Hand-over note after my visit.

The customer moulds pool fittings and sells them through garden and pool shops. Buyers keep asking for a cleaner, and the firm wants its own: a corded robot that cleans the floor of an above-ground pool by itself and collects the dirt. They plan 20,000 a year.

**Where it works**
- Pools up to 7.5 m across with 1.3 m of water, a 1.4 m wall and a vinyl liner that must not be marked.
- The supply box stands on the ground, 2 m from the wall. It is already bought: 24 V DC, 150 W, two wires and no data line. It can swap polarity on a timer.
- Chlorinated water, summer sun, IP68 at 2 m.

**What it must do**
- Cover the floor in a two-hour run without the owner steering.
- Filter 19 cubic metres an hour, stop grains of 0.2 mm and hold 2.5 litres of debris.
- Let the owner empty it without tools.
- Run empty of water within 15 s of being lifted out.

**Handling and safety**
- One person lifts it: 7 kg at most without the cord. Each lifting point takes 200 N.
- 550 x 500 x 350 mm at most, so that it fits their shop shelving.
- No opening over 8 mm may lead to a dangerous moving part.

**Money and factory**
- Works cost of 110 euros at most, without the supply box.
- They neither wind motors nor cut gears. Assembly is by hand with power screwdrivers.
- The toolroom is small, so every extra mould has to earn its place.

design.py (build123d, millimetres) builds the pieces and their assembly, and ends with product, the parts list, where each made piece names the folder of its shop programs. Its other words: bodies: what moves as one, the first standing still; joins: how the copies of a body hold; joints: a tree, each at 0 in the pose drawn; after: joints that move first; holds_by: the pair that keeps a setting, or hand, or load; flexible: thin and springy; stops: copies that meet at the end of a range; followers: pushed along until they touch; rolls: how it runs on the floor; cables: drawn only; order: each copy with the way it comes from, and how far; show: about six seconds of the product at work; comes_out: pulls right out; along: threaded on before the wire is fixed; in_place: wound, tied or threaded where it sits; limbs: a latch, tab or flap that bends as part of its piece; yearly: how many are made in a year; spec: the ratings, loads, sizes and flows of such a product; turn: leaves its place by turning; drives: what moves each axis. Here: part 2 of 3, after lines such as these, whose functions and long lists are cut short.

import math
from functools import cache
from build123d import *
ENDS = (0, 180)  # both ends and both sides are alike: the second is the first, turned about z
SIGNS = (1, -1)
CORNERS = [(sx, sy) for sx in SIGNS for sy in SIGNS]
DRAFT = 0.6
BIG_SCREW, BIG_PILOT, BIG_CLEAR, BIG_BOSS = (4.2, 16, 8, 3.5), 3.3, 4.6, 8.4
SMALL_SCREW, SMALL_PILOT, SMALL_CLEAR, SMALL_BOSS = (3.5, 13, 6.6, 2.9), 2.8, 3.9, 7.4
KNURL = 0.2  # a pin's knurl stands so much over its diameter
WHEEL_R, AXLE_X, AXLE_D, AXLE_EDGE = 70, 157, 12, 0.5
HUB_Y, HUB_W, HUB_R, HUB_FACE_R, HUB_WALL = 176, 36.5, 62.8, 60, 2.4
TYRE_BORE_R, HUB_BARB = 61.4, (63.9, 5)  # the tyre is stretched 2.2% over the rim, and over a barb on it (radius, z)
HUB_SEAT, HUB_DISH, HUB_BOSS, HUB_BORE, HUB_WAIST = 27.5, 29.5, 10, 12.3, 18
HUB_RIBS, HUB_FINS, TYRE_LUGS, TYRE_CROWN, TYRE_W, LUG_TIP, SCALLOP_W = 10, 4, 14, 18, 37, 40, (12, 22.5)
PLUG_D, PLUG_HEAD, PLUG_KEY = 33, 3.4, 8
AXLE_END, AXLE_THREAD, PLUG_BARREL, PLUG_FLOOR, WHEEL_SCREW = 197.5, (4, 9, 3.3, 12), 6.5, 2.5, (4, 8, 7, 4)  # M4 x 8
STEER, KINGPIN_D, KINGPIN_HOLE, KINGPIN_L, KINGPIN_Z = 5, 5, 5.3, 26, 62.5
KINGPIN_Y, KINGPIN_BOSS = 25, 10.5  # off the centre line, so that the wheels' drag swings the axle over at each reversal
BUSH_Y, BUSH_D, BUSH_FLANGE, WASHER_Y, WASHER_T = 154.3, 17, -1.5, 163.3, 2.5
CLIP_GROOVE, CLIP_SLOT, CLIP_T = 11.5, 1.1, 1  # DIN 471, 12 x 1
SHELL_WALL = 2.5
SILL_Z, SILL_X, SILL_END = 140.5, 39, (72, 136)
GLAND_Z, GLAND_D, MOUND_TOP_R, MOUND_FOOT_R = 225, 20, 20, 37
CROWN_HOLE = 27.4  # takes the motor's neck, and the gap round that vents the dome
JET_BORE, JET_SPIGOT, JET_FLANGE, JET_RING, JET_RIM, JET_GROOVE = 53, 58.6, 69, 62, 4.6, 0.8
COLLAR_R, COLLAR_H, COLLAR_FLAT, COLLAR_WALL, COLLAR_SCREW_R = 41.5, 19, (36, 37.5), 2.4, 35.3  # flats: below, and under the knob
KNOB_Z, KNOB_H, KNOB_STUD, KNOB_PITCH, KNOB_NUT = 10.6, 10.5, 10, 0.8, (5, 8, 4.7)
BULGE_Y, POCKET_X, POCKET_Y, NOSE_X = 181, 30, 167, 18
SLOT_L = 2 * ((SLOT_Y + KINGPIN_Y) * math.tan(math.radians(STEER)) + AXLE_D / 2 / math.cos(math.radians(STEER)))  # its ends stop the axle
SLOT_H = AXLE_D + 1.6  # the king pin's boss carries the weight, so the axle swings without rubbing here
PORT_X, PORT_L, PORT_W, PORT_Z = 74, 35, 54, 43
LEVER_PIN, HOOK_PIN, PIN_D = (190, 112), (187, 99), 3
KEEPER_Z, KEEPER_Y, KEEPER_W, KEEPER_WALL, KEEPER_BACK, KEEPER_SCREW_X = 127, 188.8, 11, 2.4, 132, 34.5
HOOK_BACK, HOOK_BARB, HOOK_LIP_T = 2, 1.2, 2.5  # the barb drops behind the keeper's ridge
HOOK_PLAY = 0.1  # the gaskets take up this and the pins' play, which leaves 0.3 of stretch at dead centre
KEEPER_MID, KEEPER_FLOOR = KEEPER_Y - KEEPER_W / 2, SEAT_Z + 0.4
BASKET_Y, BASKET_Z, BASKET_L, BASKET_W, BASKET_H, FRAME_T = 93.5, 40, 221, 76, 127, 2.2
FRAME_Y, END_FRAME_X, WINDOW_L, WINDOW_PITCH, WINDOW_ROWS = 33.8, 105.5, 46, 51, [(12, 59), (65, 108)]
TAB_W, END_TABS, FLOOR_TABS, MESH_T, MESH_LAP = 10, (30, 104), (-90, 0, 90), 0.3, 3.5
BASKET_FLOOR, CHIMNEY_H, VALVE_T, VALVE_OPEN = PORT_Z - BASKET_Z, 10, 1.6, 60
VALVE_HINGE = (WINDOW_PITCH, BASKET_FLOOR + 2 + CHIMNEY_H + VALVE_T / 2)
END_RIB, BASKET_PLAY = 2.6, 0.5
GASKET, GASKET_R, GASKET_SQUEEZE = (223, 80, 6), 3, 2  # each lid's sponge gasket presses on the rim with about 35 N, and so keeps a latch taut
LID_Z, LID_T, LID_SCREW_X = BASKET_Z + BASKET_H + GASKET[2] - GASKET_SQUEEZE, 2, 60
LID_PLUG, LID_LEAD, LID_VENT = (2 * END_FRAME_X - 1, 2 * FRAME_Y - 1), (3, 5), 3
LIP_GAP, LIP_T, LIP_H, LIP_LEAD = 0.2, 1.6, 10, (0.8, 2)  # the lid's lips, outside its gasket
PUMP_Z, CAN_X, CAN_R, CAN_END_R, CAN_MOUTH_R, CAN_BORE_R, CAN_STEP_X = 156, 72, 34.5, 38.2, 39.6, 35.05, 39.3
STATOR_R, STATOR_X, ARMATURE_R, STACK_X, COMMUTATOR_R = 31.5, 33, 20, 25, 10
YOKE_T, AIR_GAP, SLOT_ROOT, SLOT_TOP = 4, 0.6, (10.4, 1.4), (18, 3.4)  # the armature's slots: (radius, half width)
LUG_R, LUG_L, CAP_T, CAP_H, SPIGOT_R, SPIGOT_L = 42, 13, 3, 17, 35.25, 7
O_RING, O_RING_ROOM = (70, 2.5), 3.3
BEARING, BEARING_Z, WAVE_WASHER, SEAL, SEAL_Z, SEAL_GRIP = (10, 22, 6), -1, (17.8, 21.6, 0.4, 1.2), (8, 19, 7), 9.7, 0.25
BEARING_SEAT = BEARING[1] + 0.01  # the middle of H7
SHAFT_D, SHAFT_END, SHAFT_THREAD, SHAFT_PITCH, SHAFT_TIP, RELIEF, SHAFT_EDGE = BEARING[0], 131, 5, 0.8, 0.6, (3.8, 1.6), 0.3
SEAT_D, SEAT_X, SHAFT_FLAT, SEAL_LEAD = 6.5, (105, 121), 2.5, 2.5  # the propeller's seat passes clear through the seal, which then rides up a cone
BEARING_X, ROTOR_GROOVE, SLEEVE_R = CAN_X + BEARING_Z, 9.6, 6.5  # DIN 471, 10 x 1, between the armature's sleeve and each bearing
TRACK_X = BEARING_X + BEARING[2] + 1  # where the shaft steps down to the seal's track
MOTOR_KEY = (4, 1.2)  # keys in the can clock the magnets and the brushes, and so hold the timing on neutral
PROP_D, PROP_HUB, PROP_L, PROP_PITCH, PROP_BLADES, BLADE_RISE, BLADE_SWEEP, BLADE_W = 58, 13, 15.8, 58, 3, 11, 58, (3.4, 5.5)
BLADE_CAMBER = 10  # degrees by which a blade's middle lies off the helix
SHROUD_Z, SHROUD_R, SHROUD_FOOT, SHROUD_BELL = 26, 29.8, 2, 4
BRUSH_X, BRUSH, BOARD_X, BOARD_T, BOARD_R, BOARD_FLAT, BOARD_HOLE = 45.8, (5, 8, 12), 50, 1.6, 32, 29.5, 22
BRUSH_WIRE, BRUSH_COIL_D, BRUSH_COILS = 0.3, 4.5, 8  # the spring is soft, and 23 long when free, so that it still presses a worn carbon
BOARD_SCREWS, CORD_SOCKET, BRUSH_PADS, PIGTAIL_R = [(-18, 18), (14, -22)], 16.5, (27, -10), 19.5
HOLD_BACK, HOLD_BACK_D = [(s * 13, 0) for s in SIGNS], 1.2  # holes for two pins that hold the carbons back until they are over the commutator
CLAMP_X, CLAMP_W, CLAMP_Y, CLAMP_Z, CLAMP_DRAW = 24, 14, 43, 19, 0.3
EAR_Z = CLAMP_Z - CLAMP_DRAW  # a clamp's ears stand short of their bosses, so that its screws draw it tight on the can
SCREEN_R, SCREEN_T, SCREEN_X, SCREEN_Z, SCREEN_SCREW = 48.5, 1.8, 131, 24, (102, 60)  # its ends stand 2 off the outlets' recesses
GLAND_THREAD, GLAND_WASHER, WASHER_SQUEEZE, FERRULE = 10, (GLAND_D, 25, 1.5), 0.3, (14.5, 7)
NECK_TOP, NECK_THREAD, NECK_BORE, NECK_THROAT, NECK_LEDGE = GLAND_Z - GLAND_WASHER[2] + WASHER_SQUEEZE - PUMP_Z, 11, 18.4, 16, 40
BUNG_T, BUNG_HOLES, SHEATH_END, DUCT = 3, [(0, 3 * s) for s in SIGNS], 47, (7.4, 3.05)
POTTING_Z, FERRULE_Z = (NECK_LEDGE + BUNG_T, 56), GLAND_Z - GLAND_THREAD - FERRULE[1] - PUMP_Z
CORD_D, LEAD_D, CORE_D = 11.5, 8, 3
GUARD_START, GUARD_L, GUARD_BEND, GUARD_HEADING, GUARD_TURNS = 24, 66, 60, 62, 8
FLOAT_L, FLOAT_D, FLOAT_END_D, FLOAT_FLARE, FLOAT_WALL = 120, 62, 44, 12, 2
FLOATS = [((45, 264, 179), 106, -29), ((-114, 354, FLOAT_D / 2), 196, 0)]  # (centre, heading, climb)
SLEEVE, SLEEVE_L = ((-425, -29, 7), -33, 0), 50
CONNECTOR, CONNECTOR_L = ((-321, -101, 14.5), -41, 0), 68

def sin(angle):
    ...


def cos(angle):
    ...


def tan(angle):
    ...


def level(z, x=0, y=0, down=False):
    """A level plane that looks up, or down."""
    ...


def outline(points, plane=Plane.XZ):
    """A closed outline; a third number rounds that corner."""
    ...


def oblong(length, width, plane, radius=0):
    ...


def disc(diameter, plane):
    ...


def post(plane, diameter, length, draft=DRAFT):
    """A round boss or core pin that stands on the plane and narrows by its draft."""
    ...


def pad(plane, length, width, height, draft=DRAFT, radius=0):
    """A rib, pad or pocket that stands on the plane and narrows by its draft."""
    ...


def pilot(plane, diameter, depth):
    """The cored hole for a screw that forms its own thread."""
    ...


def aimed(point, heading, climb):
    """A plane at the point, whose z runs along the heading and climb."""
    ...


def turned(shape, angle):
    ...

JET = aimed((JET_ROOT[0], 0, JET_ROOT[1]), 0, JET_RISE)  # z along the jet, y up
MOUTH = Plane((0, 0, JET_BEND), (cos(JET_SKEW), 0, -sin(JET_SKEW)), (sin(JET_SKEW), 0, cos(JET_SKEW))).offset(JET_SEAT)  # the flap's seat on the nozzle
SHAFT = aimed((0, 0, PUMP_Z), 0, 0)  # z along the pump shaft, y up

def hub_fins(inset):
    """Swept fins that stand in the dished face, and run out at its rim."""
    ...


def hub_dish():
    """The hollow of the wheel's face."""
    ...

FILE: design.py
def make_wheel_hub():
    bore, boss, under = HUB_BORE / 2, HUB_BORE / 2 + 2.8, HUB_SEAT - HUB_WALL
    crest, z = HUB_BARB
    barb = [(HUB_R + 0.2, z), (crest, z), (crest - 0.05, z + 1.6), (HUB_R + 0.25, z + 5)]
    with BuildPart() as room:
        revolve(outline([(boss, -HUB_BOSS - 1), (HUB_R - 1.9, -HUB_BOSS - 1), (HUB_R - HUB_WALL, HUB_W - 6), (HUB_FACE_R - 2.5, HUB_W - 2.8), (38, HUB_DISH + 0.3),
                         (20, HUB_DISH - 2.3), (18.5, under), (boss + 0.4, under)]))
        add(hub_fins(HUB_WALL))
        with BuildSketch(Plane.XZ):
            Polygon((bore + 1, -3), (16, -3), (HUB_R - 3, 2), (HUB_R, 2), (HUB_R, HUB_W), (bore + 1, HUB_W), align=None)
        rib = extrude(amount=2, both=True, mode=Mode.PRIVATE) & pad(level(HUB_W, 35, down=True), 80, 1.9, HUB_W + 5, 0.5)
        add([turned(rib, 360 * k / HUB_RIBS) for k in range(HUB_RIBS)], mode=Mode.SUBTRACT)
    with BuildPart() as hub:
        revolve(outline([(bore + 0.2, -HUB_BOSS), (boss + 1, -HUB_BOSS), (boss + 1, 0), (HUB_R + 0.1, 0), *barb, (HUB_R, HUB_W - 3), (HUB_FACE_R, HUB_W - 3), (HUB_FACE_R - 0.05, HUB_W),
                         (17.2, HUB_W), (17, HUB_SEAT), (bore + 0.25, HUB_SEAT), (bore, HUB_WAIST)]))
        add([room.part, hub_dish()], mode=Mode.SUBTRACT)
    return hub.part


def scallop(start, end):
    """A U that opens from near the crown to a shoulder."""
    narrow, wide = SCALLOP_W
    return extrude(outline([(-wide / 2, end), (wide / 2, end), (narrow / 2, start, narrow / 2), (-narrow / 2, start, narrow / 2)], Plane.XZ.offset(HUB_FACE_R)), amount=12, mode=Mode.PRIVATE)


def make_tyre():
    """A band with staggered scallops; the lugs between the outer ones stand out sideways."""
    with BuildPart() as tread:
        revolve(outline([(HUB_R + 1, -1), (WHEEL_R - 2.6, -1), (WHEEL_R - 0.2, TYRE_CROWN - 8, 30), (WHEEL_R, TYRE_CROWN), (WHEEL_R - 0.5, TYRE_CROWN + 11, 60), (WHEEL_R - 2.2, LUG_TIP - 0.6),
                         (WHEEL_R - 2.8, LUG_TIP), (HUB_R, LUG_TIP), (HUB_R - 0.5, TYRE_W - 2)]))
        for cut, shift in ((scallop(TYRE_CROWN + 1.5, LUG_TIP + 1), 0), (scallop(TYRE_CROWN - 3, -4), 0.5)):
            add([turned(cut, 360 * (k + shift) / TYRE_LUGS) for k in range(TYRE_LUGS)], mode=Mode.SUBTRACT)
    with BuildPart() as tyre:
        with BuildSketch(Plane.XZ):
            with BuildLine():
                ThreePointArc((WHEEL_R - 4.3, -1), (WHEEL_R - 0.6, TYRE_CROWN), (HUB_R + 1.2, TYRE_W))
                Polyline((HUB_R + 1.2, TYRE_W), (HUB_FACE_R, TYRE_W), (HUB_FACE_R + 0.05, HUB_W - 3), (TYRE_BORE_R, HUB_W - 3), (TYRE_BORE_R + 0.35, 0), (HUB_R - 0.5, -1), (WHEEL_R - 4.3, -1))
            make_face()
        revolve(axis=Axis.Z)
        add(tread.part)
    return tyre.part


def make_wheel_plug():
    """A cap with a hexagonal mouth. Its barrel is screwed to the axle's end, and leaves the wheel 0.7 of end float."""
    well, floor = WHEEL_SCREW[2] / 2 + 0.2, PLUG_FLOOR - PLUG_BARREL
    with BuildPart() as plug:
        revolve(outline([(well + 0.1, PLUG_HEAD), (6, PLUG_HEAD), (PLUG_D / 2 - 0.1, 2.2, 1), (PLUG_D / 2, 0), (AXLE_D / 2, 0), (AXLE_D / 2 - 0.1, -PLUG_BARREL),
                         (WHEEL_SCREW[0] / 2 + 0.25, -PLUG_BARREL), (WHEEL_SCREW[0] / 2 + 0.2, floor), (well, floor)]))
        with BuildSketch(level(PLUG_HEAD)):
            RegularPolygon(PLUG_KEY / 2 + 0.15, 6, major_radius=False)
        extrude(amount=-PLUG_HEAD, taper=DRAFT, mode=Mode.SUBTRACT)
    return plug.part


def make_axle():
    """Stainless bar with tapped ends, two circlip grooves and the king pin's hole."""
    r, floor, (thread, depth, drill, drilled) = AXLE_D / 2, CLIP_GROOVE / 2, AXLE_THREAD
    hole = [(0, drilled), (drill / 2, drilled - drill / 2 / tan(59)), (drill / 2, depth), (thread / 2, depth), (thread / 2, 0)]
    half = [*[(u, AXLE_END - v) for u, v in hole], (r - AXLE_EDGE, AXLE_END), (r, AXLE_END - AXLE_EDGE),
            (r, WASHER_Y), (floor, WASHER_Y), (floor, WASHER_Y - CLIP_SLOT), (r, WASHER_Y - CLIP_SLOT)]
    with BuildPart() as axle:
        revolve(outline([*half, *[(u, -v) for u, v in half[::-1]]]))
        add(post(aimed((0, -r, KINGPIN_Y), 90, 0), KINGPIN_HOLE, AXLE_D, 0), mode=Mode.SUBTRACT)
    return axle.part


def make_axle_bush():
    """Fills a slot, so that the rear axle stays square."""
    length = WASHER_Y - BUSH_Y - 0.1
    with BuildPart() as bush:
        extrude(oblong(SLOT_L + 6, SLOT_H + 7, level(BUSH_FLANGE), 5), amount=2)
        add(post(level(0), BUSH_D, length))
        for s in SIGNS:
            add(pad(level(BUSH_FLANGE, s * (SLOT_L / 4 + 4.4), down=True), SLOT_L / 2 - 9, SLOT_H - 0.2, 2.8, 1, 3))
            add(pad(level(BUSH_FLANGE + 2, s * (SLOT_L / 4 + 4.4), down=True), SLOT_L / 2 - 13, SLOT_H - 4.2, 3, 1, 1), mode=Mode.SUBTRACT)
        add(post(level(-5), AXLE_D + 0.45, length + 5), mode=Mode.SUBTRACT)
    return bush.part


# ---------------------------------------------------------------- latches (x across, y up, z outward)

HOOK_AT = (HOOK_PIN[1] - LEVER_PIN[1], HOOK_PIN[0] - LEVER_PIN[0])  # the hook's pin on the lever
LEVER_X, HOOK_X, HOOK_LIP_X, HOOK_WINDOW, HOOK_L = 22.6, 27.5, 21, 24, KEEPER_Z - HOOK_PIN[1] + HOOK_PLAY
HOOK_BARB_Z = KEEPER_Y - HOOK_PIN[0] - KEEPER_WALL - 0.3
PIN_EYE, PIN_GRIP, GRIP_W = PIN_D + KNURL + 0.1, PIN_D - 0.02, 4.4  # the eyes that carry load are clear of pin and knurl; a lug behind the lever grips the hook's pin
LEVER_SPINE = [(-5.5, 3.25), (-16, 3), (-26, 0.2), (-33, -3.2), (-43, -4.4), (-50, -2.4)]  # middle of the lever's plate


def pin_hole(diameter, at=(0, 0)):
    return post(aimed((-30, *at), 0, 0), diameter, 60, 0)


def cheek_gap():
    return pad(level(-8), 2 * NOSE_X + 0.8, 100, 16)


def make_latch_lever():
    waist, tip = LEVER_SPINE[2], LEVER_SPINE[-1]
    half = [(LEVER_X, 0), (LEVER_X, waist[0]), (21.3, waist[0] - 2), (21, tip[0], 7)]
    with BuildPart() as lever:
        extrude(outline([*[(y, z + 1.25) for y, z in LEVER_SPINE], *[(y, z - 1.25) for y, z in LEVER_SPINE[::-1]]], Plane.YZ), amount=LEVER_X, both=True)
        extrude(outline([*half, *[(-x, *rest) for x, *rest in half[::-1]]], Plane.XY), amount=10, both=True, mode=Mode.INTERSECT)
        add(pad(level(LEVER_SPINE[1][1], 0, HOOK_AT[0] - 3.5, down=True), 2 * NOSE_X + 2, 2, LEVER_SPINE[1][1] - HOOK_AT[1] + 3.5))  # lands on the bracket when the lever is shut
        with BuildPart(mode=Mode.PRIVATE) as cheeks:
            with BuildSketch(Plane.YZ):
                Circle(4.5)
                with Locations(HOOK_AT):
                    Circle(3.5)
                add(outline([(0, 4.5), (0, -4.5), (HOOK_AT[0], HOOK_AT[1] - 3), (HOOK_AT[0] - 4.5, HOOK_AT[1] - 0.5), waist, LEVER_SPINE[1], (-5.5, 4.5)], Plane.XY))
            extrude(amount=LEVER_X, both=True)
            add(cheek_gap(), mode=Mode.SUBTRACT)
        add(cheeks.part)
        add([pin_hole(PIN_EYE, at) for at in ((0, 0), HOOK_AT)], mode=Mode.SUBTRACT)
        with BuildPart(mode=Mode.PRIVATE) as lug:
            y, z = HOOK_AT
            extrude(outline([(y - 3.5, LEVER_SPINE[1][1]), (y - 3.3, z - 3.3, 3), (y + 3.3, z - 3.3, 3), (y + 3.5, LEVER_SPINE[1][1])], Plane.YZ), amount=GRIP_W, both=True)
            add(pad(level(LEVER_SPINE[1][1], 0, y, down=True), GRIP_W, 20, 12), mode=Mode.INTERSECT)
        add(lug.part)
        add(pin_hole(PIN_GRIP, HOOK_AT), mode=Mode.SUBTRACT)
        revolve(outline([(-16, 0), (16, 0), (16, 1.5, 1.2), (-16, 1.5, 1.2)], level(tip[1] + 0.6, 0, tip[0] + 1.7)), Axis((0, tip[0] + 1.7, tip[1] + 0.6), (1, 0, 0)))  # finger bead
    return lever.part


def lever_room():
    return pad(level(-5), 2 * LEVER_X + 0.9, 100, 12)


def make_latch_hook():
    """Its barb stands behind the keeper's ridge, and lets go only when the lever has lifted it."""
    back, barb, window, top = HOOK_BACK, HOOK_BARB_Z, HOOK_WINDOW, HOOK_L + HOOK_LIP_T
    lip = [(HOOK_L, back), (HOOK_L, barb), (HOOK_L - HOOK_BARB, barb - 0.05), (HOOK_L - HOOK_BARB, barb - 1.2), (HOOK_L + 0.6, barb - 2.4), (top - 0.2, barb - 2.4), (top, back)]
    shoulder = (window + 2, back + 3.6)
    with BuildPart() as hook:
        with BuildSketch(Plane.YZ):  # arms
            Circle(3.8)
            add(outline([(0, -2), (window - 1, back), (shoulder[0], back), shoulder, (window - 4, back + 4.4), (8, back + 3), (0, 3.7)], Plane.XY))
        extrude(amount=HOOK_X, both=True)
        add(lever_room(), mode=Mode.SUBTRACT)
        extrude(outline([(window - 0.05, back + 3), (window, back), (top, back), (top - 0.1, shoulder[1], 2.5), shoulder], Plane.YZ), amount=HOOK_X, both=True)  # cross bar
        extrude(outline(lip, Plane.YZ), amount=HOOK_LIP_X, both=True)
        add(pin_hole(PIN_EYE), mode=Mode.SUBTRACT)
    return hook.part


def make_latch_keeper():
    """A channel that hangs on two screws under the blister; the hook pulls its outer ridge down (y outward, z up)."""
    ridge, back, top = [z - KEEPER_FLOOR for z in (KEEPER_Z, KEEPER_BACK, SILL_Z)]
    half, inner = KEEPER_W / 2, KEEPER_W / 2 - KEEPER_WALL
    with BuildPart() as keeper:
        section = [(-half, 0), (half, 0), (half - 0.05, ridge, 0.5), (inner + 0.05, ridge, 0.3), (inner, KEEPER_WALL, 0.6), (-inner, KEEPER_WALL, 0.6), (-inner - 0.1, back), (0.1 - half, back)]
        extrude(outline(section, Plane.YZ), amount=KEEPER_SCREW_X, both=True)
        for s in SIGNS:
            add(post(level(0, s * KEEPER_SCREW_X), KEEPER_W + 0.6, top))
            add([post(level(0, s * KEEPER_SCREW_X), SMALL_SCREW[2] + 0.8, top - SHELL_WALL), post(level(0, s * KEEPER_SCREW_X), SMALL_CLEAR, top, 0)], mode=Mode.SUBTRACT)
    return keeper.part


# ---------------------------------------------------------------- baskets (frames: y up, z outward)

SIDE_WINDOWS = [((k - 1.5) * WINDOW_PITCH, WINDOW_L) for k in range(4)]
END_WINDOWS = [(s * 15, 25) for s in SIGNS]
SIDE_MESH, END_MESH = 3 * WINDOW_PITCH + WINDOW_L + 2 * MESH_LAP, 55 + 2 * MESH_LAP
TAB_LOW, TAB_T, BARB, GRID_T, MESH_HOLE = 0.45, 1.6, 0.75, 1.2, 4.6
STRAP_SLIT = (1, 22)  # frees the strap outside each slot, so that it bows over the barb


def mesh(length, holes=()):
    """Polyester mesh of 150 micron, lying in the frame's inner face."""
    low, high = WINDOW_ROWS[0][0] - MESH_LAP, WINDOW_ROWS[1][1] + MESH_LAP
    with BuildPart() as cloth:
        extrude(oblong(length, high - low, level(0, 0, (low + high) / 2), 1), amount=MESH_T)
        for x, y in holes:
            extrude(disc(MESH_HOLE, level(0, x, y)), amount=MESH_T, mode=Mode.SUBTRACT)
    return cloth.part


VALVE_HOLES = [(s * VALVE_HINGE[0], VALVE_HINGE[1]) for s in SIGNS]


def make_side_mesh():
    return mesh(SIDE_MESH, VALVE_HOLES)


def make_end_mesh():
    return mesh(END_MESH)


def windows(columns, down=False):
    return [pad(level(0, x, (low + high) / 2, down), width, high - low, 5, -4, 2) for x, width in columns for low, high in WINDOW_ROWS]


def inner_grid(length, columns):
    """The part of a frame that lies behind the mesh."""
    low, high = BASKET_FLOOR + 3.5, BASKET_H - 9
    with BuildPart() as grid:
        add(pad(level(0, 0, (low + high) / 2, down=True), length + 3, high - low, GRID_T, 4))
        add(windows(columns, True), mode=Mode.SUBTRACT)
    return grid.part


def make_basket_side():
    rib = BASKET_W / 2 - FRAME_Y - FRAME_T
    with BuildPart() as frame:
        add(pad(level(0, 0, BASKET_H / 2), BASKET_L, BASKET_H, FRAME_T, 1))
        add([pad(level(FRAME_T, 0, y), BASKET_L - 18, 1.8, rib, 2) for y in (BASKET_H - 1.2, (WINDOW_ROWS[0][1] + WINDOW_ROWS[1][0]) / 2)])
        add(windows(SIDE_WINDOWS), mode=Mode.SUBTRACT)
        add([inner_grid(SIDE_MESH, SIDE_WINDOWS), *[post(level(-GRID_T, x, y), 7, FRAME_T + GRID_T) for x, y in VALVE_HOLES]])
        add([make_side_mesh(), *[post(level(-GRID_T, x, y), 2.8, FRAME_T + GRID_T) for x, y in VALVE_HOLES]], mode=Mode.SUBTRACT)
        slots = [pad(level(0, s * (END_FRAME_X + 1), y), TAB_T + 0.5, TAB_W + 0.3, FRAME_T, 0) for s in SIGNS for y in END_TABS]
        slots += [pad(level(0, s * (END_FRAME_X + TAB_LOW + TAB_T - STRAP_SLIT[0] / 2), y), *STRAP_SLIT, FRAME_T, 0, 0.4) for s in SIGNS for y in END_TABS]
        slots += [pad(level(0, x, BASKET_FLOOR + 1), TAB_W + 0.3, 2.2, FRAME_T, 0) for x in FLOOR_TABS]
        add(slots, mode=Mode.SUBTRACT)
    return frame.part


def make_basket_end():
    start, tip = FRAME_Y + FRAME_T + 0.05, BASKET_W / 2
    with BuildPart() as frame:
        add(pad(level(0, 0, BASKET_H / 2), 2 * FRAME_Y, BASKET_H, FRAME_T, 0))
        add([pad(level(FRAME_T, 0, y), 2 * FRAME_Y - 2, 1.8, END_RIB, 2) for y in (BASKET_H - 1.2, (WINDOW_ROWS[0][1] + WINDOW_ROWS[1][0]) / 2)])
        upright = [(1, FRAME_T), (BASKET_H - 1.2, FRAME_T), (BASKET_H - 1.2, FRAME_T + END_RIB), (8, FRAME_T + END_RIB)]  # runs down the chassis's lug
        add(extrude(outline(upright, Plane.YZ), amount=2, both=True, mode=Mode.PRIVATE) & pad(level(FRAME_T, 0, BASKET_H / 2), 1.8, 2 * BASKET_H, END_RIB, 2))
        add(inner_grid(END_MESH, END_WINDOWS))
        add([*windows(END_WINDOWS), make_end_mesh()], mode=Mode.SUBTRACT)
        low, high = TAB_LOW, TAB_LOW + TAB_T
        for s in SIGNS:  # barbed tabs that snap into the sides
            for y in END_TABS:
                barb = [(FRAME_Y - 1, low), (tip, low), (tip, high - 0.6), (start + 0.4, high + BARB), (start, high + BARB), (start, high), (FRAME_Y - 1, high)]
                extrude(outline([(s * u, v) for u, v in barb], Plane.XZ.offset(-y)), amount=TAB_W / 2, both=True)
    return frame.part


def make_basket_floor():
    """Floor with two chimneys for the inlet flaps (z up)."""
    with BuildPart() as floor:
        extrude(oblong(2 * END_FRAME_X, 2 * FRAME_Y, Plane.XY), amount=2)
        for x in FLOOR_TABS:
            extrude(oblong(TAB_W, 2 * (FRAME_Y + FRAME_T), level(0, x)), amount=2)
        for s in SIGNS:
            add(pad(level(2, s * PORT_X), PORT_L + 3.8, PORT_W + 3.8, CHIMNEY_H, 1))
            add(pad(level(0, s * PORT_X), PORT_L + 0.4, PORT_W + 0.4, CHIMNEY_H + 2, 1), mode=Mode.SUBTRACT)
    return floor.part


def make_inlet_flap():
    """Lies on its chimney; the tail meets the floor when it is wide open. Origin on the hinge."""
    length = PORT_X + PORT_L / 2 + 3 - VALVE_HINGE[0]
    tail = (CHIMNEY_H + VALVE_T / 2 - VALVE_T / 2 * cos(VALVE_OPEN)) / sin(VALVE_OPEN)
    with BuildPart() as flap:
        extrude(oblong(length, 2 * (FRAME_Y - GRID_T) - 1, level(0, length / 2), 2), amount=VALVE_T / 2, both=True)
        extrude(oblong(tail + 1, 20, level(0, (1 - tail) / 2)), amount=VALVE_T / 2, both=True)
        add(post(aimed((0, -FRAME_Y - FRAME_T, 0), 90, 0), 2.4, 2 * (FRAME_Y + FRAME_T), 0))
    return flap.part


def lid_dish(inset):
    """A band that carries the gasket, over a taper that finds the basket's mouth."""
    (length, width), (lead, drop), band = LID_PLUG, LID_LEAD, GASKET[2]
    steps = [(LID_T + 1 if inset else 0, inset), (-band + 0.3 * inset, inset + 0.15), (-band - drop + inset, lead + 0.55 * inset)]
    with BuildPart() as dish:
        loft([oblong(length - 2 * step, width - 2 * step, level(z), 5.5 - step) for z, step in steps], ruled=True)
    return dish.part


def lid_lip():
    """Hangs outside a basket's long side, and keeps its rim on the gasket when a loaded mesh bows it outward."""
    (lead, rise), inner, length = LIP_LEAD, GASKET[1] / 2 + LIP_GAP, GASKET[0] - 8
    section = [(inner, 0), (inner + LIP_T, 0), (inner + LIP_T - LIP_H * tan(DRAFT), -LIP_H), (inner + lead, -LIP_H), (inner + (LIP_H - rise) * tan(DRAFT), rise - LIP_H)]
    with BuildPart() as lip:
        extrude(outline(section, Plane.YZ), amount=length, both=True)
        add(pad(level(0, down=True), length, 2 * GASKET[1], LIP_H, 3), mode=Mode.INTERSECT)
    return lip.part


def make_basket_lid():
    """A dish that enters a basket's mouth, with wells for its screws and a vent for the air under it; z = 0 under the flange."""
    depth = GASKET[2] + LID_LEAD[1]
    with BuildPart() as lid:
        extrude(oblong(GASKET[0] + 1, GASKET[1] + 2 * (LIP_GAP + LIP_T), Plane.XY, 4), amount=LID_T)
        add([lid_dish(0), *[turned(lid_lip(), end) for end in ENDS]])
        add(lid_dish(LID_T), mode=Mode.SUBTRACT)
        for s in SIGNS:
            add(post(level(-depth, s * LID_SCREW_X), BIG_SCREW[2] + 5, depth + LID_T, 1))
            add([post(level(-depth, s * LID_SCREW_X), BIG_SCREW[2] + 1.4, depth, 1), post(level(-1, s * LID_SCREW_X), BIG_CLEAR, 4, 0)], mode=Mode.SUBTRACT)
        add(post(level(-depth, LID_SCREW_X / 2), LID_VENT, LID_T, 0), mode=Mode.SUBTRACT)
    return lid.part


GASKET_HOLE = (LID_PLUG[0] - 0.8, LID_PLUG[1] - 0.8, 5)


def make_lid_gasket():
    """A frame of closed-cell EPDM sponge, stretched round the lid's band."""
    with BuildPart() as gasket:
        with BuildSketch():
            RectangleRounded(*GASKET[:2], GASKET_R)
            RectangleRounded(*GASKET_HOLE, mode=Mode.SUBTRACT)
        extrude(amount=GASKET[2])
    return gasket.part


# ---------------------------------------------------------------- pump (z along the shaft, y up)

NECK = aimed((0, NECK_TOP, 0), -90, 0)
LUGS = [(LUG_R * cos(a), LUG_R * sin(a)) for a in (0, 90, 180, 270)]


def can_bore():
    """The can's inside, with the duct that takes the cord's cores past the stator. One key clocks the stator and stops it with its end; another clocks the brush plate."""
    half = [(STATOR_R + 0.05, 0), (STATOR_R + 0.4, CAN_STEP_X), (CAN_BORE_R, CAN_STEP_X), (SPIGOT_R + 0.1, CAN_X - O_RING_ROOM), (SPIGOT_R + 2, CAN_X - O_RING_ROOM), (SPIGOT_R + 2, CAN_X - 0.7),
            (SPIGOT_R + 2.4, CAN_X), (0, CAN_X)]
    width, height = MOTOR_KEY
    with BuildPart() as bore:
        revolve(outline([*half, *[(r, -z) for r, z in half[:0:-1]]]))
        for down in (False, True):
            add(pad(level(0, 0, STATOR_R, down), DUCT[0], 2 * DUCT[1], CAN_STEP_X + 0.5, -0.5, 1))
        add([pad(level(0, 0, -STATOR_R, down=True), width, 2 * height, 12, 0.5), pad(level(CAN_STEP_X, 0, -CAN_BORE_R), width, 2 * height, 6, 0.5)], mode=Mode.SUBTRACT)
    return bore.part


def lug_holes(end):
    return [pilot(level(end * CAN_X, x, y, end > 0), SMALL_PILOT, LUG_L) for x, y in LUGS]


def can_body(neck):
    half = [(CAN_R, STATOR_X), (CAN_END_R, CAN_STEP_X - 1), (CAN_END_R, CAN_X - 10), (CAN_MOUTH_R, CAN_X - 7), (CAN_MOUTH_R, CAN_X), (0, CAN_X)]
    with BuildPart() as can:
        revolve(outline([*half, *[(r, -z) for r, z in half[::-1]]]))
        extrude(outline([(-7.3, CAN_R - 4), (7.3, CAN_R - 4), (6.1, CAN_R + 3, 2), (-6.1, CAN_R + 3, 2)], Plane.XY), amount=CAN_STEP_X, both=True)
        add(post(NECK, GLAND_WASHER[1], NECK_TOP - 25, -DRAFT))
        add([pad(Plane(NECK.location * Rot(0, 0, a)), CROWN_HOLE - 0.4, 1.6, NECK_TOP - 25, -0.5) for a in (45, 135)])  # centre the neck in the shell, and keep the vent open
        for s in SIGNS:
            with BuildSketch(level(s * (CAN_X - LUG_L / 2))):
                with PolarLocations(LUG_R, 4):
                    Circle(SMALL_BOSS / 2)
                    Polygon((0.4, SMALL_BOSS / 2 - 0.05), (-7, SMALL_BOSS / 2 + 0.7), (-7, -SMALL_BOSS / 2 - 0.7), (0.4, -SMALL_BOSS / 2 + 0.05), align=None)
            extrude(amount=LUG_L / 2, both=True)
        add([can_bore(), neck], mode=Mode.SUBTRACT)
        add([post(NECK.offset(NECK_THREAD), NECK_BORE, NECK_TOP - NECK_THREAD - NECK_LEDGE), post(NECK.offset(NECK_TOP - NECK_LEDGE), NECK_THROAT, 12)], mode=Mode.SUBTRACT)  # with a ledge for the bung
        add([*lug_holes(1), *lug_holes(-1)], mode=Mode.SUBTRACT)
    return can.part


def make_motor_can():
    return can_body(post(NECK, GLAND_D, NECK_THREAD, 0))  # M20 x 1.5 for the gland


def cap_body(bore):
    """z = 0 on the can's end face."""
    seat, mouth, top, seal, shoulder = bore / 2, BEARING_Z - 0.5, BEARING_Z + BEARING[2] + WAVE_WASHER[3], SEAL[1] / 2, WAVE_WASHER[0] / 2 - 0.4
    boss = BEARING[1] / 2 + 2.5
    with BuildPart() as cap:
        revolve(outline([(SPIGOT_R - 2.3, -SPIGOT_L), (SPIGOT_R - 0.6, -SPIGOT_L), (SPIGOT_R - 0.06, -SPIGOT_L + 1.5), (SPIGOT_R, 0), (CAN_MOUTH_R, 0), (CAN_MOUTH_R, CAP_T), (36, CAP_T), (30, 12, 14), (13, CAP_H, 3),
                         (seal + 0.4, CAP_H), (seal, CAP_H - 0.4), (seal, SEAL_Z), (5.5, SEAL_Z), (5.5, top + 0.6), (shoulder, top + 0.6), (shoulder, top), (seat, top), (seat, BEARING[1] / 2 + 0.4 - seat + mouth),
                         (BEARING[1] / 2 + 0.4, mouth), (boss, mouth), (boss + 0.2, CAP_H - 3.2), (28.5, 9.6, 11), (SPIGOT_R - 2.5, CAP_T - 0.5)]))
        for a in (45, 135):
            rib = extrude(outline([(s * r, z) for s in SIGNS for r, z in ((SPIGOT_R - 1.5, 1), (SPIGOT_R - 1.5, CAP_T), (28.5, 10.5), (13, CAP_H - 2))[::s]]), amount=2, both=True, mode=Mode.PRIVATE)
            add(turned((rib & pad(level(1), 80, 1.4, 16, -DRAFT)) - post(level(0), BEARING[1] + 2, 20, 0), a))
        with BuildSketch():
            with PolarLocations(LUG_R - 1.5, 4):
                SlotCenterToCenter(3, 8.4)
            with Locations(*LUGS):
                Circle(SMALL_CLEAR / 2, mode=Mode.SUBTRACT)
        extrude(amount=CAP_T)
    return cap.part


def make_motor_cap():
    """The bearing slides in a seat that is bored to H7, against a wave washer."""
    return cap_body(BEARING_SEAT)


def make_motor_stator():
    """Steel yoke with two ferrite magnets, and a keyway behind one of them that ends in the middle."""
    face, back = ARMATURE_R + AIR_GAP, STATOR_R - YOKE_T
    with BuildPart() as stator:
        with BuildSketch():
            Circle(STATOR_R)
            Circle(back, mode=Mode.SUBTRACT)
        extrude(amount=STATOR_X, both=True)
        for start in (25, 205):
            revolve(oblong(back - face, 2 * STACK_X + 4, Plane(Rot(0, 0, start) * Plane.XZ.location * Pos((face + back) / 2, 0))), revolution_arc=130)
        add(pad(level(0, 0, -STATOR_R, down=True), MOTOR_KEY[0] + 0.1, 2 * MOTOR_KEY[1] + 0.2, STATOR_X, -0.5), mode=Mode.SUBTRACT)
    return stator.part


def armature_slots():
    with BuildSketch() as slots:
        with PolarLocations(0, 12):
            add(outline([(r, s * half) for s in SIGNS for r, half in (SLOT_ROOT, SLOT_TOP)[::s]], Plane.XY))
    return slots.sketch


def make_motor_armature():
    """Twelve-slot stack on a sleeve that reaches from circlip to circlip."""
    with BuildPart() as armature:
        with BuildSketch():
            Circle(ARMATURE_R)
            add(armature_slots(), mode=Mode.SUBTRACT)
            with PolarLocations(ARMATURE_R, 12):
                Rectangle(6, 2, mode=Mode.SUBTRACT)
        extrude(amount=STACK_X, both=True)
        extrude(disc(2 * SLEEVE_R, Plane.XY), amount=BEARING_X - CLIP_T - 0.05, both=True)
        extrude(disc(SHAFT_D + 0.03, Plane.XY), amount=CAN_X + 1, both=True, mode=Mode.SUBTRACT)
    return armature.part


def make_armature_winding():
    """Copper in the slots, with a head at each end."""
    with BuildPart() as winding:
        extrude(armature_slots(), amount=STACK_X, both=True)
        for s in SIGNS:
            revolve(outline([(SLEEVE_R, s * STACK_X), (ARMATURE_R - 1.6, s * STACK_X), (ARMATURE_R - 3, s * (STACK_X + 12), 7), (SLEEVE_R, s * (STACK_X + 12))]))
    return winding.part

def make_commutator():
    with BuildPart() as bars:
        revolve(outline([(SLEEVE_R, STACK_X + 12), (COMMUTATOR_R, STACK_X + 12), (COMMUTATOR_R, BOARD_X + 0.5), (COMMUTATOR_R - 1.5, BOARD_X + 3), (SLEEVE_R, BOARD_X + 3)]))
    return bars.part


def make_motor_shaft():
    """Steps down from the bearings to the seals to the propellers, so that nothing is pressed over a seal's track."""
    r, track, hub, thread, groove, (seat, shoulder) = SHAFT_D / 2, SEAL[0] / 2, SEAT_D / 2, SHAFT_THREAD / 2, ROTOR_GROOVE / 2, SEAT_X
    half = [(r, BEARING_X - CLIP_SLOT), (groove, BEARING_X - CLIP_SLOT), (groove, BEARING_X), (r, BEARING_X), (r, TRACK_X - SHAFT_EDGE), (r - SHAFT_EDGE, TRACK_X), (track, TRACK_X),
            (track, seat - SEAL_LEAD), (hub, seat), (hub, shoulder), (RELIEF[0] / 2, shoulder), (RELIEF[0] / 2, shoulder + RELIEF[1]), (thread, shoulder + RELIEF[1]),
            (thread, SHAFT_END - SHAFT_TIP), (thread - SHAFT_TIP, SHAFT_END), (0, SHAFT_END)]
    with BuildPart() as shaft:
        revolve(outline([*half, *[(u, -v) for u, v in half[::-1]]]))
        for s in SIGNS:  # flats that drive the propellers
            extrude(oblong(10, shoulder - seat, aimed((0, SHAFT_FLAT, s * (seat + shoulder) / 2), 90, 0)), amount=2, mode=Mode.SUBTRACT)
    return shaft.part


def blade_stations():
    """(z, angle, share of the full width), from the trailing edge to the leading edge, which faces the motor."""
    twist = 360 * BLADE_RISE / PROP_PITCH
    return [((PROP_L + u * BLADE_RISE) / 2, u * twist / 2 - BLADE_CAMBER * (1 - u * u), (1 - u * u / 2) * (1 + 4 * u * BLADE_CAMBER / twist)) for u in [k / 3 for k in range(-3, 4)]]


def make_propeller():
    """Three helical blades that thin toward both edges. They are hollow toward the outlet: they bite when they drive the jet, and drag less when they run backward behind a shut flap."""
    root, tip = PROP_HUB / 2 - 1.5, PROP_D / 2 + 1
    with BuildPart() as blade:
        for z, angle, share in blade_stations():
            inner, outer = [share * width / 2 for width in BLADE_W]
            add(turned(outline([(root, -inner), (tip, -outer), (tip, outer), (root, inner)], level(z)).face(), angle))
        loft()
        revolve(outline([(0, 0), (PROP_D / 2, 0), (PROP_D / 2, PROP_L), (0, PROP_L)], Plane.XZ.rotated((0, 0, -BLADE_SWEEP / 2))), revolution_arc=BLADE_SWEEP, mode=Mode.INTERSECT)
    with BuildPart() as propeller:
        revolve(outline([(0, 0), (PROP_HUB / 2, 0), (PROP_HUB / 2 + 0.1, PROP_L / 2), (PROP_HUB / 2, PROP_L), (0, PROP_L)]))
        add([turned(blade.part, 360 * k / PROP_BLADES) for k in range(PROP_BLADES)])
        with BuildSketch(level(PROP_L)):
            Circle(SEAT_D / 2 + 0.04)
            with Locations((0, SHAFT_FLAT + 2.04)):
                Rectangle(10, 4, mode=Mode.SUBTRACT)
        extrude(amount=-PROP_L, taper=-0.5, mode=Mode.SUBTRACT)
    return propeller.part


SHROUD_PLACE = SHAFT.offset(CAN_X + CAP_T)


def make_propeller_shroud():
    """A ring with a bell mouth that stands on two of the cap's screws and ends at the outlet's wall."""
    with BuildPart() as shroud:
        revolve(outline([(SHROUD_R, SHROUD_Z, SHROUD_BELL), (SHROUD_R + 5, SHROUD_Z), (SHROUD_R + 5, SHROUD_Z + 2.2), (SHROUD_R + 2.6, SHROUD_Z + 2.2), (SHROUD_R + 2.05, 80), (SHROUD_R + 0.55, 80)]))
        for s in SIGNS:
            with BuildSketch(level(SHROUD_Z, s * (LUG_R - 4))):
                Rectangle(8, 10)
            extrude(amount=2.2)
            add(post(level(SHROUD_Z + 2.2, s * LUG_R, 0, down=True), 11.2, SHROUD_Z + 2.2, 0.5))
            add([post(level(SHROUD_FOOT, s * LUG_R), 7.2, SHROUD_Z + 1, -0.5), post(level(-1, s * LUG_R), SMALL_CLEAR, 4, 0)], mode=Mode.SUBTRACT)
        split(bisect_by=Plane(SHROUD_PLACE.location.inverse() * JET.offset(-SHELL_WALL - 0.7).location), keep=Keep.BOTTOM)
    return shroud.part


BRUSH_END = COMMUTATOR_R + 21.6  # where a brush's cap bears


def make_brush_plate():
    """Guides the two brushes. The board closes their channels and takes their pigtails before the two go into the can."""
    base, height = CAN_STEP_X + 2.4, BOARD_X - CAN_STEP_X
    with BuildPart() as plate:
        revolve(outline([(COMMUTATOR_R + 1.5, CAN_STEP_X), (CAN_BORE_R - 0.04, CAN_STEP_X), (CAN_BORE_R - 0.12, BOARD_X - 2), (CAN_BORE_R - 1.9, BOARD_X - 2), (CAN_BORE_R - 2, base),
                         (COMMUTATOR_R + 1.5, base)]))
        for s in SIGNS:
            add(pad(level(base, s * (BRUSH_END + COMMUTATOR_R + 3.6) / 2), BRUSH_END - COMMUTATOR_R, BRUSH[0] + 4, BOARD_X - base))
            add(pad(level(base, s * (BRUSH_END - 11 - 0.03)), 22, BRUSH[0] + 0.1, height, -0.5), mode=Mode.SUBTRACT)
            add(pad(level(BRUSH_X - 1, s * (PIGTAIL_R - 2), -BRUSH[0] / 2 - 1), 7, 4, height, -1), mode=Mode.SUBTRACT)  # the pigtail follows the brush's wear
        add([post(level(base, x, y), SMALL_BOSS - 0.4, BOARD_X - base) for x, y in BOARD_SCREWS])
        add([pilot(level(BOARD_X, x, y, down=True), SMALL_PILOT, height) for x, y in BOARD_SCREWS], mode=Mode.SUBTRACT)
        add(pad(level(CAN_STEP_X, 0, CAN_BORE_R), 9, 11, height, -1), mode=Mode.SUBTRACT)  # way for the cord's cores
        add(pad(level(CAN_STEP_X, 0, -CAN_BORE_R), MOTOR_KEY[0] + 0.1, 6, height, -0.5), mode=Mode.SUBTRACT)  # takes the can's key
        add([post(level(CAN_STEP_X, x, y), HOLD_BACK_D, base - CAN_STEP_X, 0) for x, y in HOLD_BACK], mode=Mode.SUBTRACT)
    return plate.part


def make_brush_carbon():
    """z = 0 at the cap's outer face, +z at the commutator."""
    length = BRUSH_END - COMMUTATOR_R + 0.32
    with BuildPart() as carbon:
        extrude(oblong(BRUSH[0], BRUSH[1], level(length, down=True)), amount=BRUSH[2])
        add(post(aimed((0, -5, BRUSH_END), 90, 0), 2 * COMMUTATOR_R, 10, 0), mode=Mode.SUBTRACT)
    return carbon.part


def make_brush_spring():
    rise = BRUSH_END - COMMUTATOR_R + 0.32 - BRUSH[2] - 0.6 - BRUSH_WIRE
    with BuildPart() as spring:
        with BuildLine():
            coil = Helix(rise / BRUSH_COILS, rise, BRUSH_COIL_D / 2, center=(0, 0, 0.6 + BRUSH_WIRE / 2))
        sweep(disc(BRUSH_WIRE, Plane(coil @ 0, z_dir=coil % 0)), coil, is_frenet=True)
    return spring.part


def make_brush_cap():
    with BuildPart() as cap:
        extrude(oblong(BRUSH[0], BRUSH[1], Plane.XY, 1), amount=0.6)
    return cap.part


def make_filter_board():
    with BuildPart() as board:
        with BuildSketch():
            Circle(BOARD_R)
            with Locations((0, BOARD_FLAT + 5)):
                Rectangle(2 * BOARD_R, 10, mode=Mode.SUBTRACT)
            Circle(BOARD_HOLE / 2, mode=Mode.SUBTRACT)
            with Locations(*BOARD_SCREWS):
                Circle(SMALL_CLEAR / 2, mode=Mode.SUBTRACT)
            with Locations(*[(s * BRUSH_PADS[0], BRUSH_PADS[1]) for s in SIGNS]):
                Circle(1.75 / 2, mode=Mode.SUBTRACT)
            with Locations(*HOLD_BACK):
                Circle(HOLD_BACK_D / 2, mode=Mode.SUBTRACT)
        extrude(amount=BOARD_T)
    return board.part


def trough(radius, top):
    """A U about the shaft, whose legs open by their draft."""
    lean = 3
    x, y = radius * cos(lean), -radius * sin(lean)
    with BuildSketch() as shape:
        with BuildLine():
            ThreePointArc((-x, y), (0, -radius), (x, y))
            Polyline((x, y), (x + (top - y) * tan(lean), top), (-x - (top - y) * tan(lean), top), (-x, y))
        make_face()
    return shape.sketch


def narrowing(length, top):
    """A wedge of that length at the top, for the draft of a trough's ends."""
    return pad(aimed((0, top, 0), -90, 0), 200, length, 100)


def make_motor_clamp():
    with BuildPart() as clamp:
        extrude(trough(CAN_R + 3, EAR_Z), amount=CLAMP_W, both=True)
        extrude(outline([(-CLAMP_Y - 5.3, EAR_Z - 3), (CLAMP_Y + 5.3, EAR_Z - 3), (CLAMP_Y + 5.4, EAR_Z), (-CLAMP_Y - 5.4, EAR_Z)], Plane.XY), amount=CLAMP_W, both=True)
        extrude(trough(CAN_R, EAR_Z + 1), amount=CLAMP_W, both=True, mode=Mode.SUBTRACT)
        add(narrowing(CLAMP_W, EAR_Z), mode=Mode.INTERSECT)
        add([post(aimed((s * CLAMP_Y, EAR_Z - 4, 0), 90, 0), BIG_CLEAR, 5, 0) for s in SIGNS], mode=Mode.SUBTRACT)
    return clamp.part


def screen_body(inset, top=SCREEN_Z):
    r = SCREEN_R + SCREEN_T - inset
    half = [(r * tan(22.5), -r), (r, -r * tan(22.5)), (r + (top + r * tan(22.5)) * tan(1), top)]
    with BuildPart() as body:
        extrude(outline([*half, *[(-x, y) for x, y in half[::-1]]], Plane.XY), amount=SCREEN_X + 1, both=True)
        add(narrowing(2 * (SCREEN_X - inset), top), mode=Mode.INTERSECT)
    return body.part


def screen_slots():
    return [pad(aimed((x, -SCREEN_R - 3, 10 * k), 90, 0), width, 6.6, 32, 1) for x, width in ((-35, 23), (0, 35), (35, 23)) for k in range(-11, 12) if k]


def make_motor_screen():
    """A slotted trough that keeps fingers from the propellers."""
    with BuildPart() as screen:
        add(screen_body(0))
        for sx, sz in CORNERS:
            extrude(oblong(SCREEN_SCREW[1] - SCREEN_R + 5, 14, aimed((sx * (SCREEN_SCREW[1] + SCREEN_R + 7) / 2, SCREEN_Z, sz * SCREEN_SCREW[0]), -90, 0), 1), amount=2)
            add(post(aimed((sx * SCREEN_SCREW[1], SCREEN_Z - 3, sz * SCREEN_SCREW[0]), 90, 0), BIG_CLEAR, 4, 0), mode=Mode.SUBTRACT)
        add([screen_body(SCREEN_T, SCREEN_Z + 1), *screen_slots()], mode=Mode.SUBTRACT)
        extrude(trough(SHROUD_R + 3.4, SCREEN_Z + 1), amount=SCREEN_X + 2, both=True, mode=Mode.SUBTRACT)
    return screen.part


def make_neck_bung():
    """Lies tight in the neck on its ledge and hugs the cores: the floor on which the resin is poured."""
    with BuildPart() as bung:
        with BuildSketch():
            Circle(NECK_BORE / 2)
            with Locations(*BUNG_HOLES):
                Circle(CORE_D / 2, mode=Mode.SUBTRACT)
        extrude(amount=BUNG_T)
    return bung.part


def make_potting():
    """Epoxy in the can's neck, round the bare cores, the sheath's end and the ferrule (z up from the shaft)."""
    low, high = POTTING_Z
    with BuildPart() as plug:
        add(post(level(high, down=True), NECK_BORE - 0.06, high - low))
        add([post(level(SHEATH_END), CORD_D + 0.1, high - low, 0), post(level(FERRULE_Z), FERRULE[0] + 0.06, FERRULE[1], 0)], mode=Mode.SUBTRACT)
        add([post(level(low, x, y), CORE_D + 0.1, high - low, 0) for x, y in BUNG_HOLES], mode=Mode.SUBTRACT)
    return plug.part


# ---------------------------------------------------------------- cord


def guard_axis(length):
    """Point and direction of the bend guard's centre line, from the gland's foot."""
    angle = GUARD_BEND * (length / GUARD_L) ** 2
    steps = [GUARD_BEND * ((k + 0.5) / 20 * length / GUARD_L) ** 2 for k in range(20)]
    out, up = sum(map(sin, steps)) * length / 20, sum(map(cos, steps)) * length / 20
    return Vector(out, 0, GUARD_START + up), Vector(sin(angle), 0, cos(angle))


def make_cord_gland():
    """M20 gland with a spiral bend guard, bent by the cord."""
    bore = CORD_D / 2 + 0.25
    sections = []
    for k in range(8 * GUARD_TURNS + 1):
        share = k / (8 * GUARD_TURNS)
        point, way = guard_axis(share * (GUARD_L - 2))
        outward, width = (Plane(point, (0, 1, 0), way).location * Rot(0, 0, 45 * k)).x_axis.direction, 5.3 - 2.6 * share
        sections.append(oblong(width, 6, Plane(point + outward * (bore + 0.2 + width / 2), outward, outward.cross(way))))
    with BuildPart() as gland:
        add(post(level(1, down=True), GLAND_D, GLAND_THREAD + 1, 0))
        revolve(outline([(0, 0), (13, 0), (13, 1.5), (10.5, 1.5), (10.5, GUARD_START - 4), (12, GUARD_START - 4), (11.7, GUARD_START + 0.5, 1), (0, GUARD_START + 0.5)]))
        for start, height in ((1.5, 5), (8, 12)):
            with BuildSketch(level(start)):
                RegularPolygon(12, 6, major_radius=False)
                Circle(13.5, mode=Mode.INTERSECT)
            extrude(amount=height)
        add(post(level(-20), 2 * bore, 20 + GUARD_START + 1, 0), mode=Mode.SUBTRACT)
        loft(sections)
    return gland.part


def float_body(inset):
    """Half a barrel, with a tube for the cord that flares at the end; z = 0 at the seam."""
    half, r, end, bore = FLOAT_L / 2 - inset, FLOAT_D / 2 - inset, FLOAT_END_D / 2 - 0.8 * inset, CORD_D / 2 + 0.2 + inset
    with BuildPart() as body:
        with BuildSketch(Plane.XZ) as profile:
            with BuildLine():
                TangentArc((r, 0), (end, half), tangent=(-0.02, 1))
                Polyline((end, half), (FLOAT_FLARE + 0.6 * inset, half), (bore + 0.5, half - 5 + inset / 2), (bore, 0), (r, 0))
            make_face()
            fillet(profile.vertices().sort_by_distance((end, half, 0))[0], 6 - inset)
        revolve(axis=Axis.Z)
    return body.part


def make_float_half():
    """Half of its rim is a tongue and half a rebate, so that two like halves lock for welding."""
    wall, middle = FLOAT_D / 2 - FLOAT_WALL, FLOAT_D / 2 - FLOAT_WALL / 2
    with BuildPart() as half:
        add(float_body(0))
        chamfer(half.faces().sort_by(Axis.Z)[0].outer_wire().edges(), 0.4)
        add(float_body(FLOAT_WALL), mode=Mode.SUBTRACT)
        revolve(outline([(wall + 0.1, 0), (wall + 0.15, -1.4), (middle - 0.1, -1.4), (middle - 0.05, 0)], Plane.XZ.rotated((0, 0, 3))), revolution_arc=174)
        revolve(outline([(wall - 1, 0), (middle, 0), (middle - 0.05, 1.5), (wall - 1, 1.5)], Plane.XZ.rotated((0, 0, 181))), revolution_arc=178, mode=Mode.SUBTRACT)
    return half.part


def make_cable_tie():
    r = CORD_D / 2
    with BuildPart() as tie:
        with BuildSketch():
            Circle(r + 1.3)
            Circle(r, mode=Mode.SUBTRACT)
        extrude(amount=2.4, both=True)
        extrude(oblong(5.6, 8, level(0, r + 3.1), 1.2), amount=2.9, both=True)
    return tie.part


def make_splice_sleeve():
    cord, lead = CORD_D / 2, LEAD_D / 2
    with BuildPart() as sleeve:
        revolve(outline([(cord, 0), (cord + 1, 0), (cord + 1, SLEEVE_L - 4, 3), (lead + 0.9, SLEEVE_L), (lead, SLEEVE_L), (cord, SLEEVE_L - 4.5)]))
    return sleeve.part


def make_cord_plug():
    """Round plug with a coupling ring; the lead enters at z = 0."""
    with BuildPart() as plug:
        revolve(outline([(LEAD_D / 2, 0), (7, 0), (7, 6), (8.6, 6), (11, 22, 40), (11.5, 42), (13.2, 42), (13.2, 56), (9.3, 56), (10.8, 57.3), (9.3, 58.6), (10.8, 59.9), (9.3, 61.2), (8.5, 61.2), (8.5, CONNECTOR_L), (7, CONNECTOR_L), (7, 58), (0, 58), (0, 20), (LEAD_D / 2, 20)]))
        with BuildSketch():
            RegularPolygon(8, 6, major_radius=False)
            Circle(LEAD_D / 2, mode=Mode.SUBTRACT)
        extrude(amount=4)
        with BuildSketch(level(42.5)):
            with PolarLocations(13.3, 12):
                Rectangle(2.2, 3)
        extrude(amount=13)
        add([post(level(58, s * 3.5), 2.4, 8, 0) for s in SIGNS])
    return plug.part


# ---------------------------------------------------------------- standard parts


def tapping_screw(d, length, head, height):
    with BuildPart() as screw:
        revolve(outline([(0, -length), (0.1 * d, -length), (d / 2, 0.8 * d - length), (d / 2, 0), (head / 2, 0), (head / 2, 0.55 * height), (0.33 * head, height), (0, height)]))
        for size in ((0.55 * head, 0.22 * d), (0.22 * d, 0.55 * head)):
            extrude(oblong(*size, level(height, down=True)), amount=0.6 * height, mode=Mode.SUBTRACT)
    return screw.part


def ring(bore, outside, width):
    with BuildPart() as part:
        revolve(outline([(bore / 2, 0), (outside / 2, 0), (outside / 2, width), (bore / 2, width)]))
    return part.part


def cap_screw(d, length, head, height):
    with BuildPart() as screw:
        revolve(outline([(0, -length), (0.39 * d, -length), (d / 2, 0.12 * d - length), (d / 2, 0), (head / 2, 0), (head / 2, 0.9 * height), (0.45 * head, height), (0, height)]))
        with BuildSketch(level(height)):
            RegularPolygon(0.375 * d, 6, major_radius=False)
        extrude(amount=-0.55 * height, mode=Mode.SUBTRACT)
    return screw.part


def knurled_pin(d, length, start, end):
    """A pin with a straight knurl from start to end, which cuts into the plastic."""
    with BuildPart() as pin:
        add(post(level(0), d, length, 0))
        chamfer(pin.edges().filter_by(GeomType.CIRCLE), d / 10)
        with BuildSketch(level(start)):
            with PolarLocations((d - KNURL) / 2, 4 * d + 4):
                RegularPolygon(KNURL, 3)
        extrude(amount=end - start)
    return pin.part


def circlip(groove, wide, gap, hole):
    """DIN 471, 10 x 1 or 12 x 1."""
    inner, back, lug = groove / 2, 1.8, 3.3
    eye = (gap + wide) / 2
    with BuildPart() as clip:
        with BuildSketch() as flat:
            with Locations((0, 0.2 * back)):
                Circle(inner + 0.8 * back)
            with Locations(*[(s * eye, -0.6 * inner) for s in SIGNS]):
                Rectangle(wide, inner + lug, align=(Align.CENTER, Align.MAX))
            Circle(inner + lug, mode=Mode.INTERSECT)
            Circle(inner, mode=Mode.SUBTRACT)
            Rectangle(gap, inner + 2 * lug, align=(Align.CENTER, Align.MAX), mode=Mode.SUBTRACT)
            fillet(flat.vertices(), 0.15 * back)
            with Locations(*[(s * eye, -math.sqrt((inner + lug - hole) ** 2 - eye**2)) for s in SIGNS]):
                Circle(hole / 2, mode=Mode.SUBTRACT)
        extrude(amount=CLIP_T)
    return clip.part


def make_bearing_outer_ring():
    """With its balls and shields, which stand back from the faces."""
    _, outside, width = BEARING
    with BuildPart() as race:
        revolve(outline([(6.95, 0.3), (9.2, 0.3), (9.2, 0), (outside / 2, 0), (outside / 2, width), (9.2, width), (9.2, width - 0.3), (6.95, width - 0.3)]))
    return race.part


def make_wave_washer():
    """Three waves, at its working height."""
    bore, outside, sheet, height = WAVE_WASHER
    rims = [Edge.make_spline([(d / 2 * cos(a), d / 2 * sin(a), (height - sheet) / 2 * (1 + cos(3 * a))) for a in range(0, 360, 10)], periodic=True) for d in (bore, outside)]
    with BuildPart() as washer:
        extrude(Face.make_surface_from_curves(*rims), amount=sheet, dir=(0, 0, 1))
    return washer.part


def nut(d, flats, height, collar=0):
    with BuildPart() as part:
        with BuildSketch():
            RegularPolygon(flats / 2, 6, major_radius=False)
        extrude(amount=height)
        if collar:
            add(post(level(height), 0.94 * flats, collar, 20))
        add(post(level(0), d, height + collar, 0), mode=Mode.SUBTRACT)
    return part.part


def make_o_ring():
    with BuildPart() as seal:
        Torus(sum(O_RING) / 2, O_RING[1] / 2)
    return seal.part


def make_shaft_seal():
    """Twin-lip seal, whose rubber coat is larger than its seat; its spring side (+z) faces the water."""
    r, h, w = SEAL[0] / 2, (SEAL[1] + SEAL_GRIP - SEAL[0]) / 2, SEAL[2]
    case = [(0.93, 0), (1, 0.1), (1, 0.9), (0.93, 1), (0.76, 1), (0.72, 0.95), (0.72, 0.28)]
    lips = [(0.3, 0.28), (0.25, 0.42), (0.3, 0.56), (0.4, 0.6), (0.4, 0.76), (0.3, 0.95), (0.23, 0.95), (0, 0.72), (0.205, 0.28), (0.2, 0.2), (0, 0.1), (0, 0.04), (0.22, 0)]
    with BuildPart() as seal:
        revolve(outline([*[(r + a * h, b * w) for a, b in case], *[(r + a * w, b * w) for a, b in lips]]))
    return seal.part


# ---------------------------------------------------------------- places


def both(*places):
    """Each place, and the same at the other end or side."""
    return [Rot(0, 0, end) * (place.location if isinstance(place, Plane) else place) for end in ENDS for place in places]


def driven(plane, u=0, v=0):
    """The place of a screw that is driven along the plane's z."""
    return plane.location * Pos(u, v) * Rot(180, 0, 0)


def on_axles(y, axles=(-1, 1)):
    """Front near, front far, rear near, rear far; z points outward."""
    return [aimed((sx * AXLE_X, sy * y, WHEEL_R), 90 * sy, 0).location for sx in axles for sy in (-1, 1)]


def across(point, length):
    """The place of a pin along x, centred on the point."""
    return aimed((point[0] - length / 2, *point[1:]), 0, 0)


def along_cord(place, distance):
    return aimed(*place).offset(distance)


SIDE_PLACES = both(*[aimed((0, BASKET_Y + s * FRAME_Y, BASKET_Z), 90 * s, 0) for s in SIGNS])
END_PLACES = both(*[aimed((s * END_FRAME_X, BASKET_Y, BASKET_Z), 90 - 90 * s, 0) for s in SIGNS])
VALVE_PLACES = both(*[Pos(s * VALVE_HINGE[0], BASKET_Y, BASKET_Z + VALVE_HINGE[1]) * Rot(0, 0, 90 - 90 * s) for s in SIGNS])
BRUSH_PLACES = [Plane((BRUSH_X, s * BRUSH_END, PUMP_Z), (0, 0, 1), (0, -s, 0)).location for s in SIGNS]
CAP = SHAFT.offset(CAN_X)
MOUTHS = both(JET.location * MOUTH.location)
KNOB = JET.location * aimed((0, JET_SPIGOT / 2 - JET_GROOVE - 0.03, KNOB_Z), 90, 0).location
KNOB_NUT_PLACE = JET.location * aimed((0, COLLAR_FLAT[1] - COLLAR_WALL - 0.17 - KNOB_NUT[2], KNOB_Z), 90, 0).location * Rot(0, 0, 30)
GLAND = Pos(0, 0, GLAND_Z) * Rot(0, 0, GUARD_HEADING)
FLOAT_PLACES = [aimed(*place).location * Rot(flip, 0, 0) for place in FLOATS for flip in ENDS]
TIE_PLACES = [along_cord(place, s * (FLOAT_L / 2 + 3.6)).location * Rot(0, 0, -60) for place in FLOATS for s in SIGNS]
